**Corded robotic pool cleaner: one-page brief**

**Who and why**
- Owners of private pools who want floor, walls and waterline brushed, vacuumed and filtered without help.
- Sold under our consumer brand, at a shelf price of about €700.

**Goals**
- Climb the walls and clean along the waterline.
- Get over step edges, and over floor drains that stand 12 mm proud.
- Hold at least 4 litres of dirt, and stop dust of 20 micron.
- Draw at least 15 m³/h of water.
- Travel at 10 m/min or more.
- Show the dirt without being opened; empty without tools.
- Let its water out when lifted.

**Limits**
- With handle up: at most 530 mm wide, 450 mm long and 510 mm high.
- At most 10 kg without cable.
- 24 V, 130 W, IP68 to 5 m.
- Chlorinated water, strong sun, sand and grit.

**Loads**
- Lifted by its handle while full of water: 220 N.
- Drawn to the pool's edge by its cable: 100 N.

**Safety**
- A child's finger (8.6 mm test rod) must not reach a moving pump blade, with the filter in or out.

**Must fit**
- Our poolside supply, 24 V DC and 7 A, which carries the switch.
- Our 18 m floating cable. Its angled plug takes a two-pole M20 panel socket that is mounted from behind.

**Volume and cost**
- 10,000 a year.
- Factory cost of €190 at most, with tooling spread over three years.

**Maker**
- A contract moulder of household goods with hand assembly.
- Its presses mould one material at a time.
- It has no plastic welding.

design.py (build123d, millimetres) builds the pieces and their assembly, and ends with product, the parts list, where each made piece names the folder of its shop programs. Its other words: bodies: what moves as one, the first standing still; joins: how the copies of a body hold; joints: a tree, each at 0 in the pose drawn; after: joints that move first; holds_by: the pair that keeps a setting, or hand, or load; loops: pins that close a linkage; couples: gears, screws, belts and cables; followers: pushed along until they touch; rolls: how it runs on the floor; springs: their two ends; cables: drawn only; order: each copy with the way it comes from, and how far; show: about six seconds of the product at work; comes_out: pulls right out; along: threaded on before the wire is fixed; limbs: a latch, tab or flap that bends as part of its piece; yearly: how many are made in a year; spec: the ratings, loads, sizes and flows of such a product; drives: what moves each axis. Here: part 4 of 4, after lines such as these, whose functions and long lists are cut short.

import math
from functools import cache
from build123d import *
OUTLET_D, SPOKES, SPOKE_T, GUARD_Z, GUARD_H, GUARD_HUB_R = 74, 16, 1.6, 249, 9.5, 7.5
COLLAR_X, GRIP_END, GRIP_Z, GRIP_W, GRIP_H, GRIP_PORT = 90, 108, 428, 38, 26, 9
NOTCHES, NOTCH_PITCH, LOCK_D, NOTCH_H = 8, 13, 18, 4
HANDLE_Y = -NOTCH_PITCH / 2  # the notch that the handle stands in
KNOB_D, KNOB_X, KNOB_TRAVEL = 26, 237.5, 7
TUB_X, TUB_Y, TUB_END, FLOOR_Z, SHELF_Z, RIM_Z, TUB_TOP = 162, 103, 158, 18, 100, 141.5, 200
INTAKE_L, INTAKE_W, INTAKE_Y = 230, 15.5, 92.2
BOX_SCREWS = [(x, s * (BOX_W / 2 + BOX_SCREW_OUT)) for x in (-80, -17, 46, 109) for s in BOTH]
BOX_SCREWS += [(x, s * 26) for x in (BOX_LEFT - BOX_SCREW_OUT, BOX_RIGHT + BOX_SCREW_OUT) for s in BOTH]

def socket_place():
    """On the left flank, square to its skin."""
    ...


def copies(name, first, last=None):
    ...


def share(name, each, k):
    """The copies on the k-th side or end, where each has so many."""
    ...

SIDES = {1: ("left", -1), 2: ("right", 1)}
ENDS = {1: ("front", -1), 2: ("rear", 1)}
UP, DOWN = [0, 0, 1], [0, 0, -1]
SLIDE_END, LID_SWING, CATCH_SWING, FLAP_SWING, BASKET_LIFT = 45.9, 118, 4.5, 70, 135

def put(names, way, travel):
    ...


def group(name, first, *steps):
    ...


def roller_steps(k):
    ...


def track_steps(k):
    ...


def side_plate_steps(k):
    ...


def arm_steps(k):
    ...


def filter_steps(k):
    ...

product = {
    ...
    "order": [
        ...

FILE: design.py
        # The bearing centres the shaft before the bracket is screwed down.
        group("motor unit", "Motor box-1", {"put": ["@gear motor"], "path": [[-42, 0, 0], [0, 0, 55]]},
              put(["Bearing outer ring-1", "Bearing inner ring-1"], (1, 0, 0), 45), put(copies("Bracket screw", 1, 2), UP, 65),
              *(put(name, (1, 0, 0), 40) for name in copies("Drive shaft seal", 1, 2)), put("Drive pin-1", UP, 25),
              put("Control board-1", UP, 55), put(copies("Board screw", 1, 4), UP, 60), put("Box seal-1", UP, 5),
              put("@pump", UP, 40), put(copies("Box screw", 1, len(BOX_SCREWS)), UP, 25)),
        {"put": ["@motor unit"], "path": [[-22, 0, 0], [0, 0, 185]]},
        put(copies("Foot screw", 1, 4), DOWN, 60),
        *roller_steps(1), *roller_steps(2), *track_steps(1), *track_steps(2),
        group("rocker", "Brush bar-1", put("Rocker-1", (-1, 0, 0), 12), put("Rocker screw with thread lock-1", (-1, 0, 0), 12)),
        put("@rocker", (-1, 0, 0), 370),
        put("Front housing-1", (0, -1, 0), 120),
        group("rear housing", "Rear housing-1", put("Supply socket-1", -socket_place().z_dir, 25),
              put("Socket collar-1", socket_place().z_dir, 10), put("Socket nut-1", socket_place().z_dir, 10)),
        put("@rear housing", (0, 1, 0), 120),
        *(step for k, (_, s) in ENDS.items()
          for step in (put(share("Lip screw", 2, k), (0, s, 0), 35), put(share("Grille screw", 2, k), (0, -s, 0), 15))),
        *side_plate_steps(1), *side_plate_steps(2),
        group("deck", "Deck-1", put(copies("Foam block", 1, 2), UP, 55)),
        put("@deck", UP, 110),
        group("handle", "Grip-1", *arm_steps(1), *arm_steps(2)),
        put("@handle", UP, 130),
        *(step for k, (_, s) in SIDES.items()
          for step in (put(f"Flank screw-{k}", (s, 0, 0), 25), put(share("Inner flank screw", 2, k), (-s, 0, 0), 18))),
        put("Top frame-1", UP, 125),
        put(copies("Leg screw", 1, 4), UP, 130),
        *filter_steps(1), *filter_steps(2),
        put("Outlet cover-1", UP, 25),
        put("Tab screw-1", UP, 15),
    ],
    "show": [
        {"move": {"drive": 540, "impeller": 3600, "front flap": FLAP_SWING, "rear flap": FLAP_SWING}, "seconds": 1.8, "steady": True},
        {"move": {"drive": 0, "impeller": 7200}, "seconds": 1.8, "steady": True},
        {"move": {"front flap": 0, "rear flap": 0, "left knob": KNOB_TRAVEL, "right knob": KNOB_TRAVEL}, "seconds": 0.2},
        {"move": {"sliders": 3 * NOTCH_PITCH}, "seconds": 0.4},
        {"move": {"left knob": 0, "right knob": 0}, "seconds": 0.2},
        {"move": {"handle": -45}, "seconds": 0.5},
        {"move": {"front lid": LID_SWING}, "seconds": 0.7},
        {"move": {"front basket": BASKET_LIFT}, "seconds": 0.7},
    ],
    "spec": {
        "grams": 8500, "volts": 24, "watts": 130, "ip": 68, "depth_m": 5,
        # The pump sucks: with a choked filter the tub lies up to this much under the pool's pressure, not over it
        "flows": [{"of": "water", "bar": 0.1, "in": [s * INTAKE_L / 4, s * INTAKE_Y, FLOOR_Z + 3], "out": [25, 5, GUARD_Z - 4],
                   "open": {f"{end} flap": FLAP_SWING}, "bore": 12} for end, s in ENDS.values()],
        # It is lifted from the pool by its grip while still full of water, and drawn to the edge by its cable.
        "loads": [{"on": "Grip-1", "newtons": 220, "way": UP, "at": [0, HANDLE_Y, GRIP_Z]},
                  {"on": "Supply socket-1", "newtons": 100, "way": list(socket_place().z_dir), "at": list(socket_place().origin)}],
    },
}
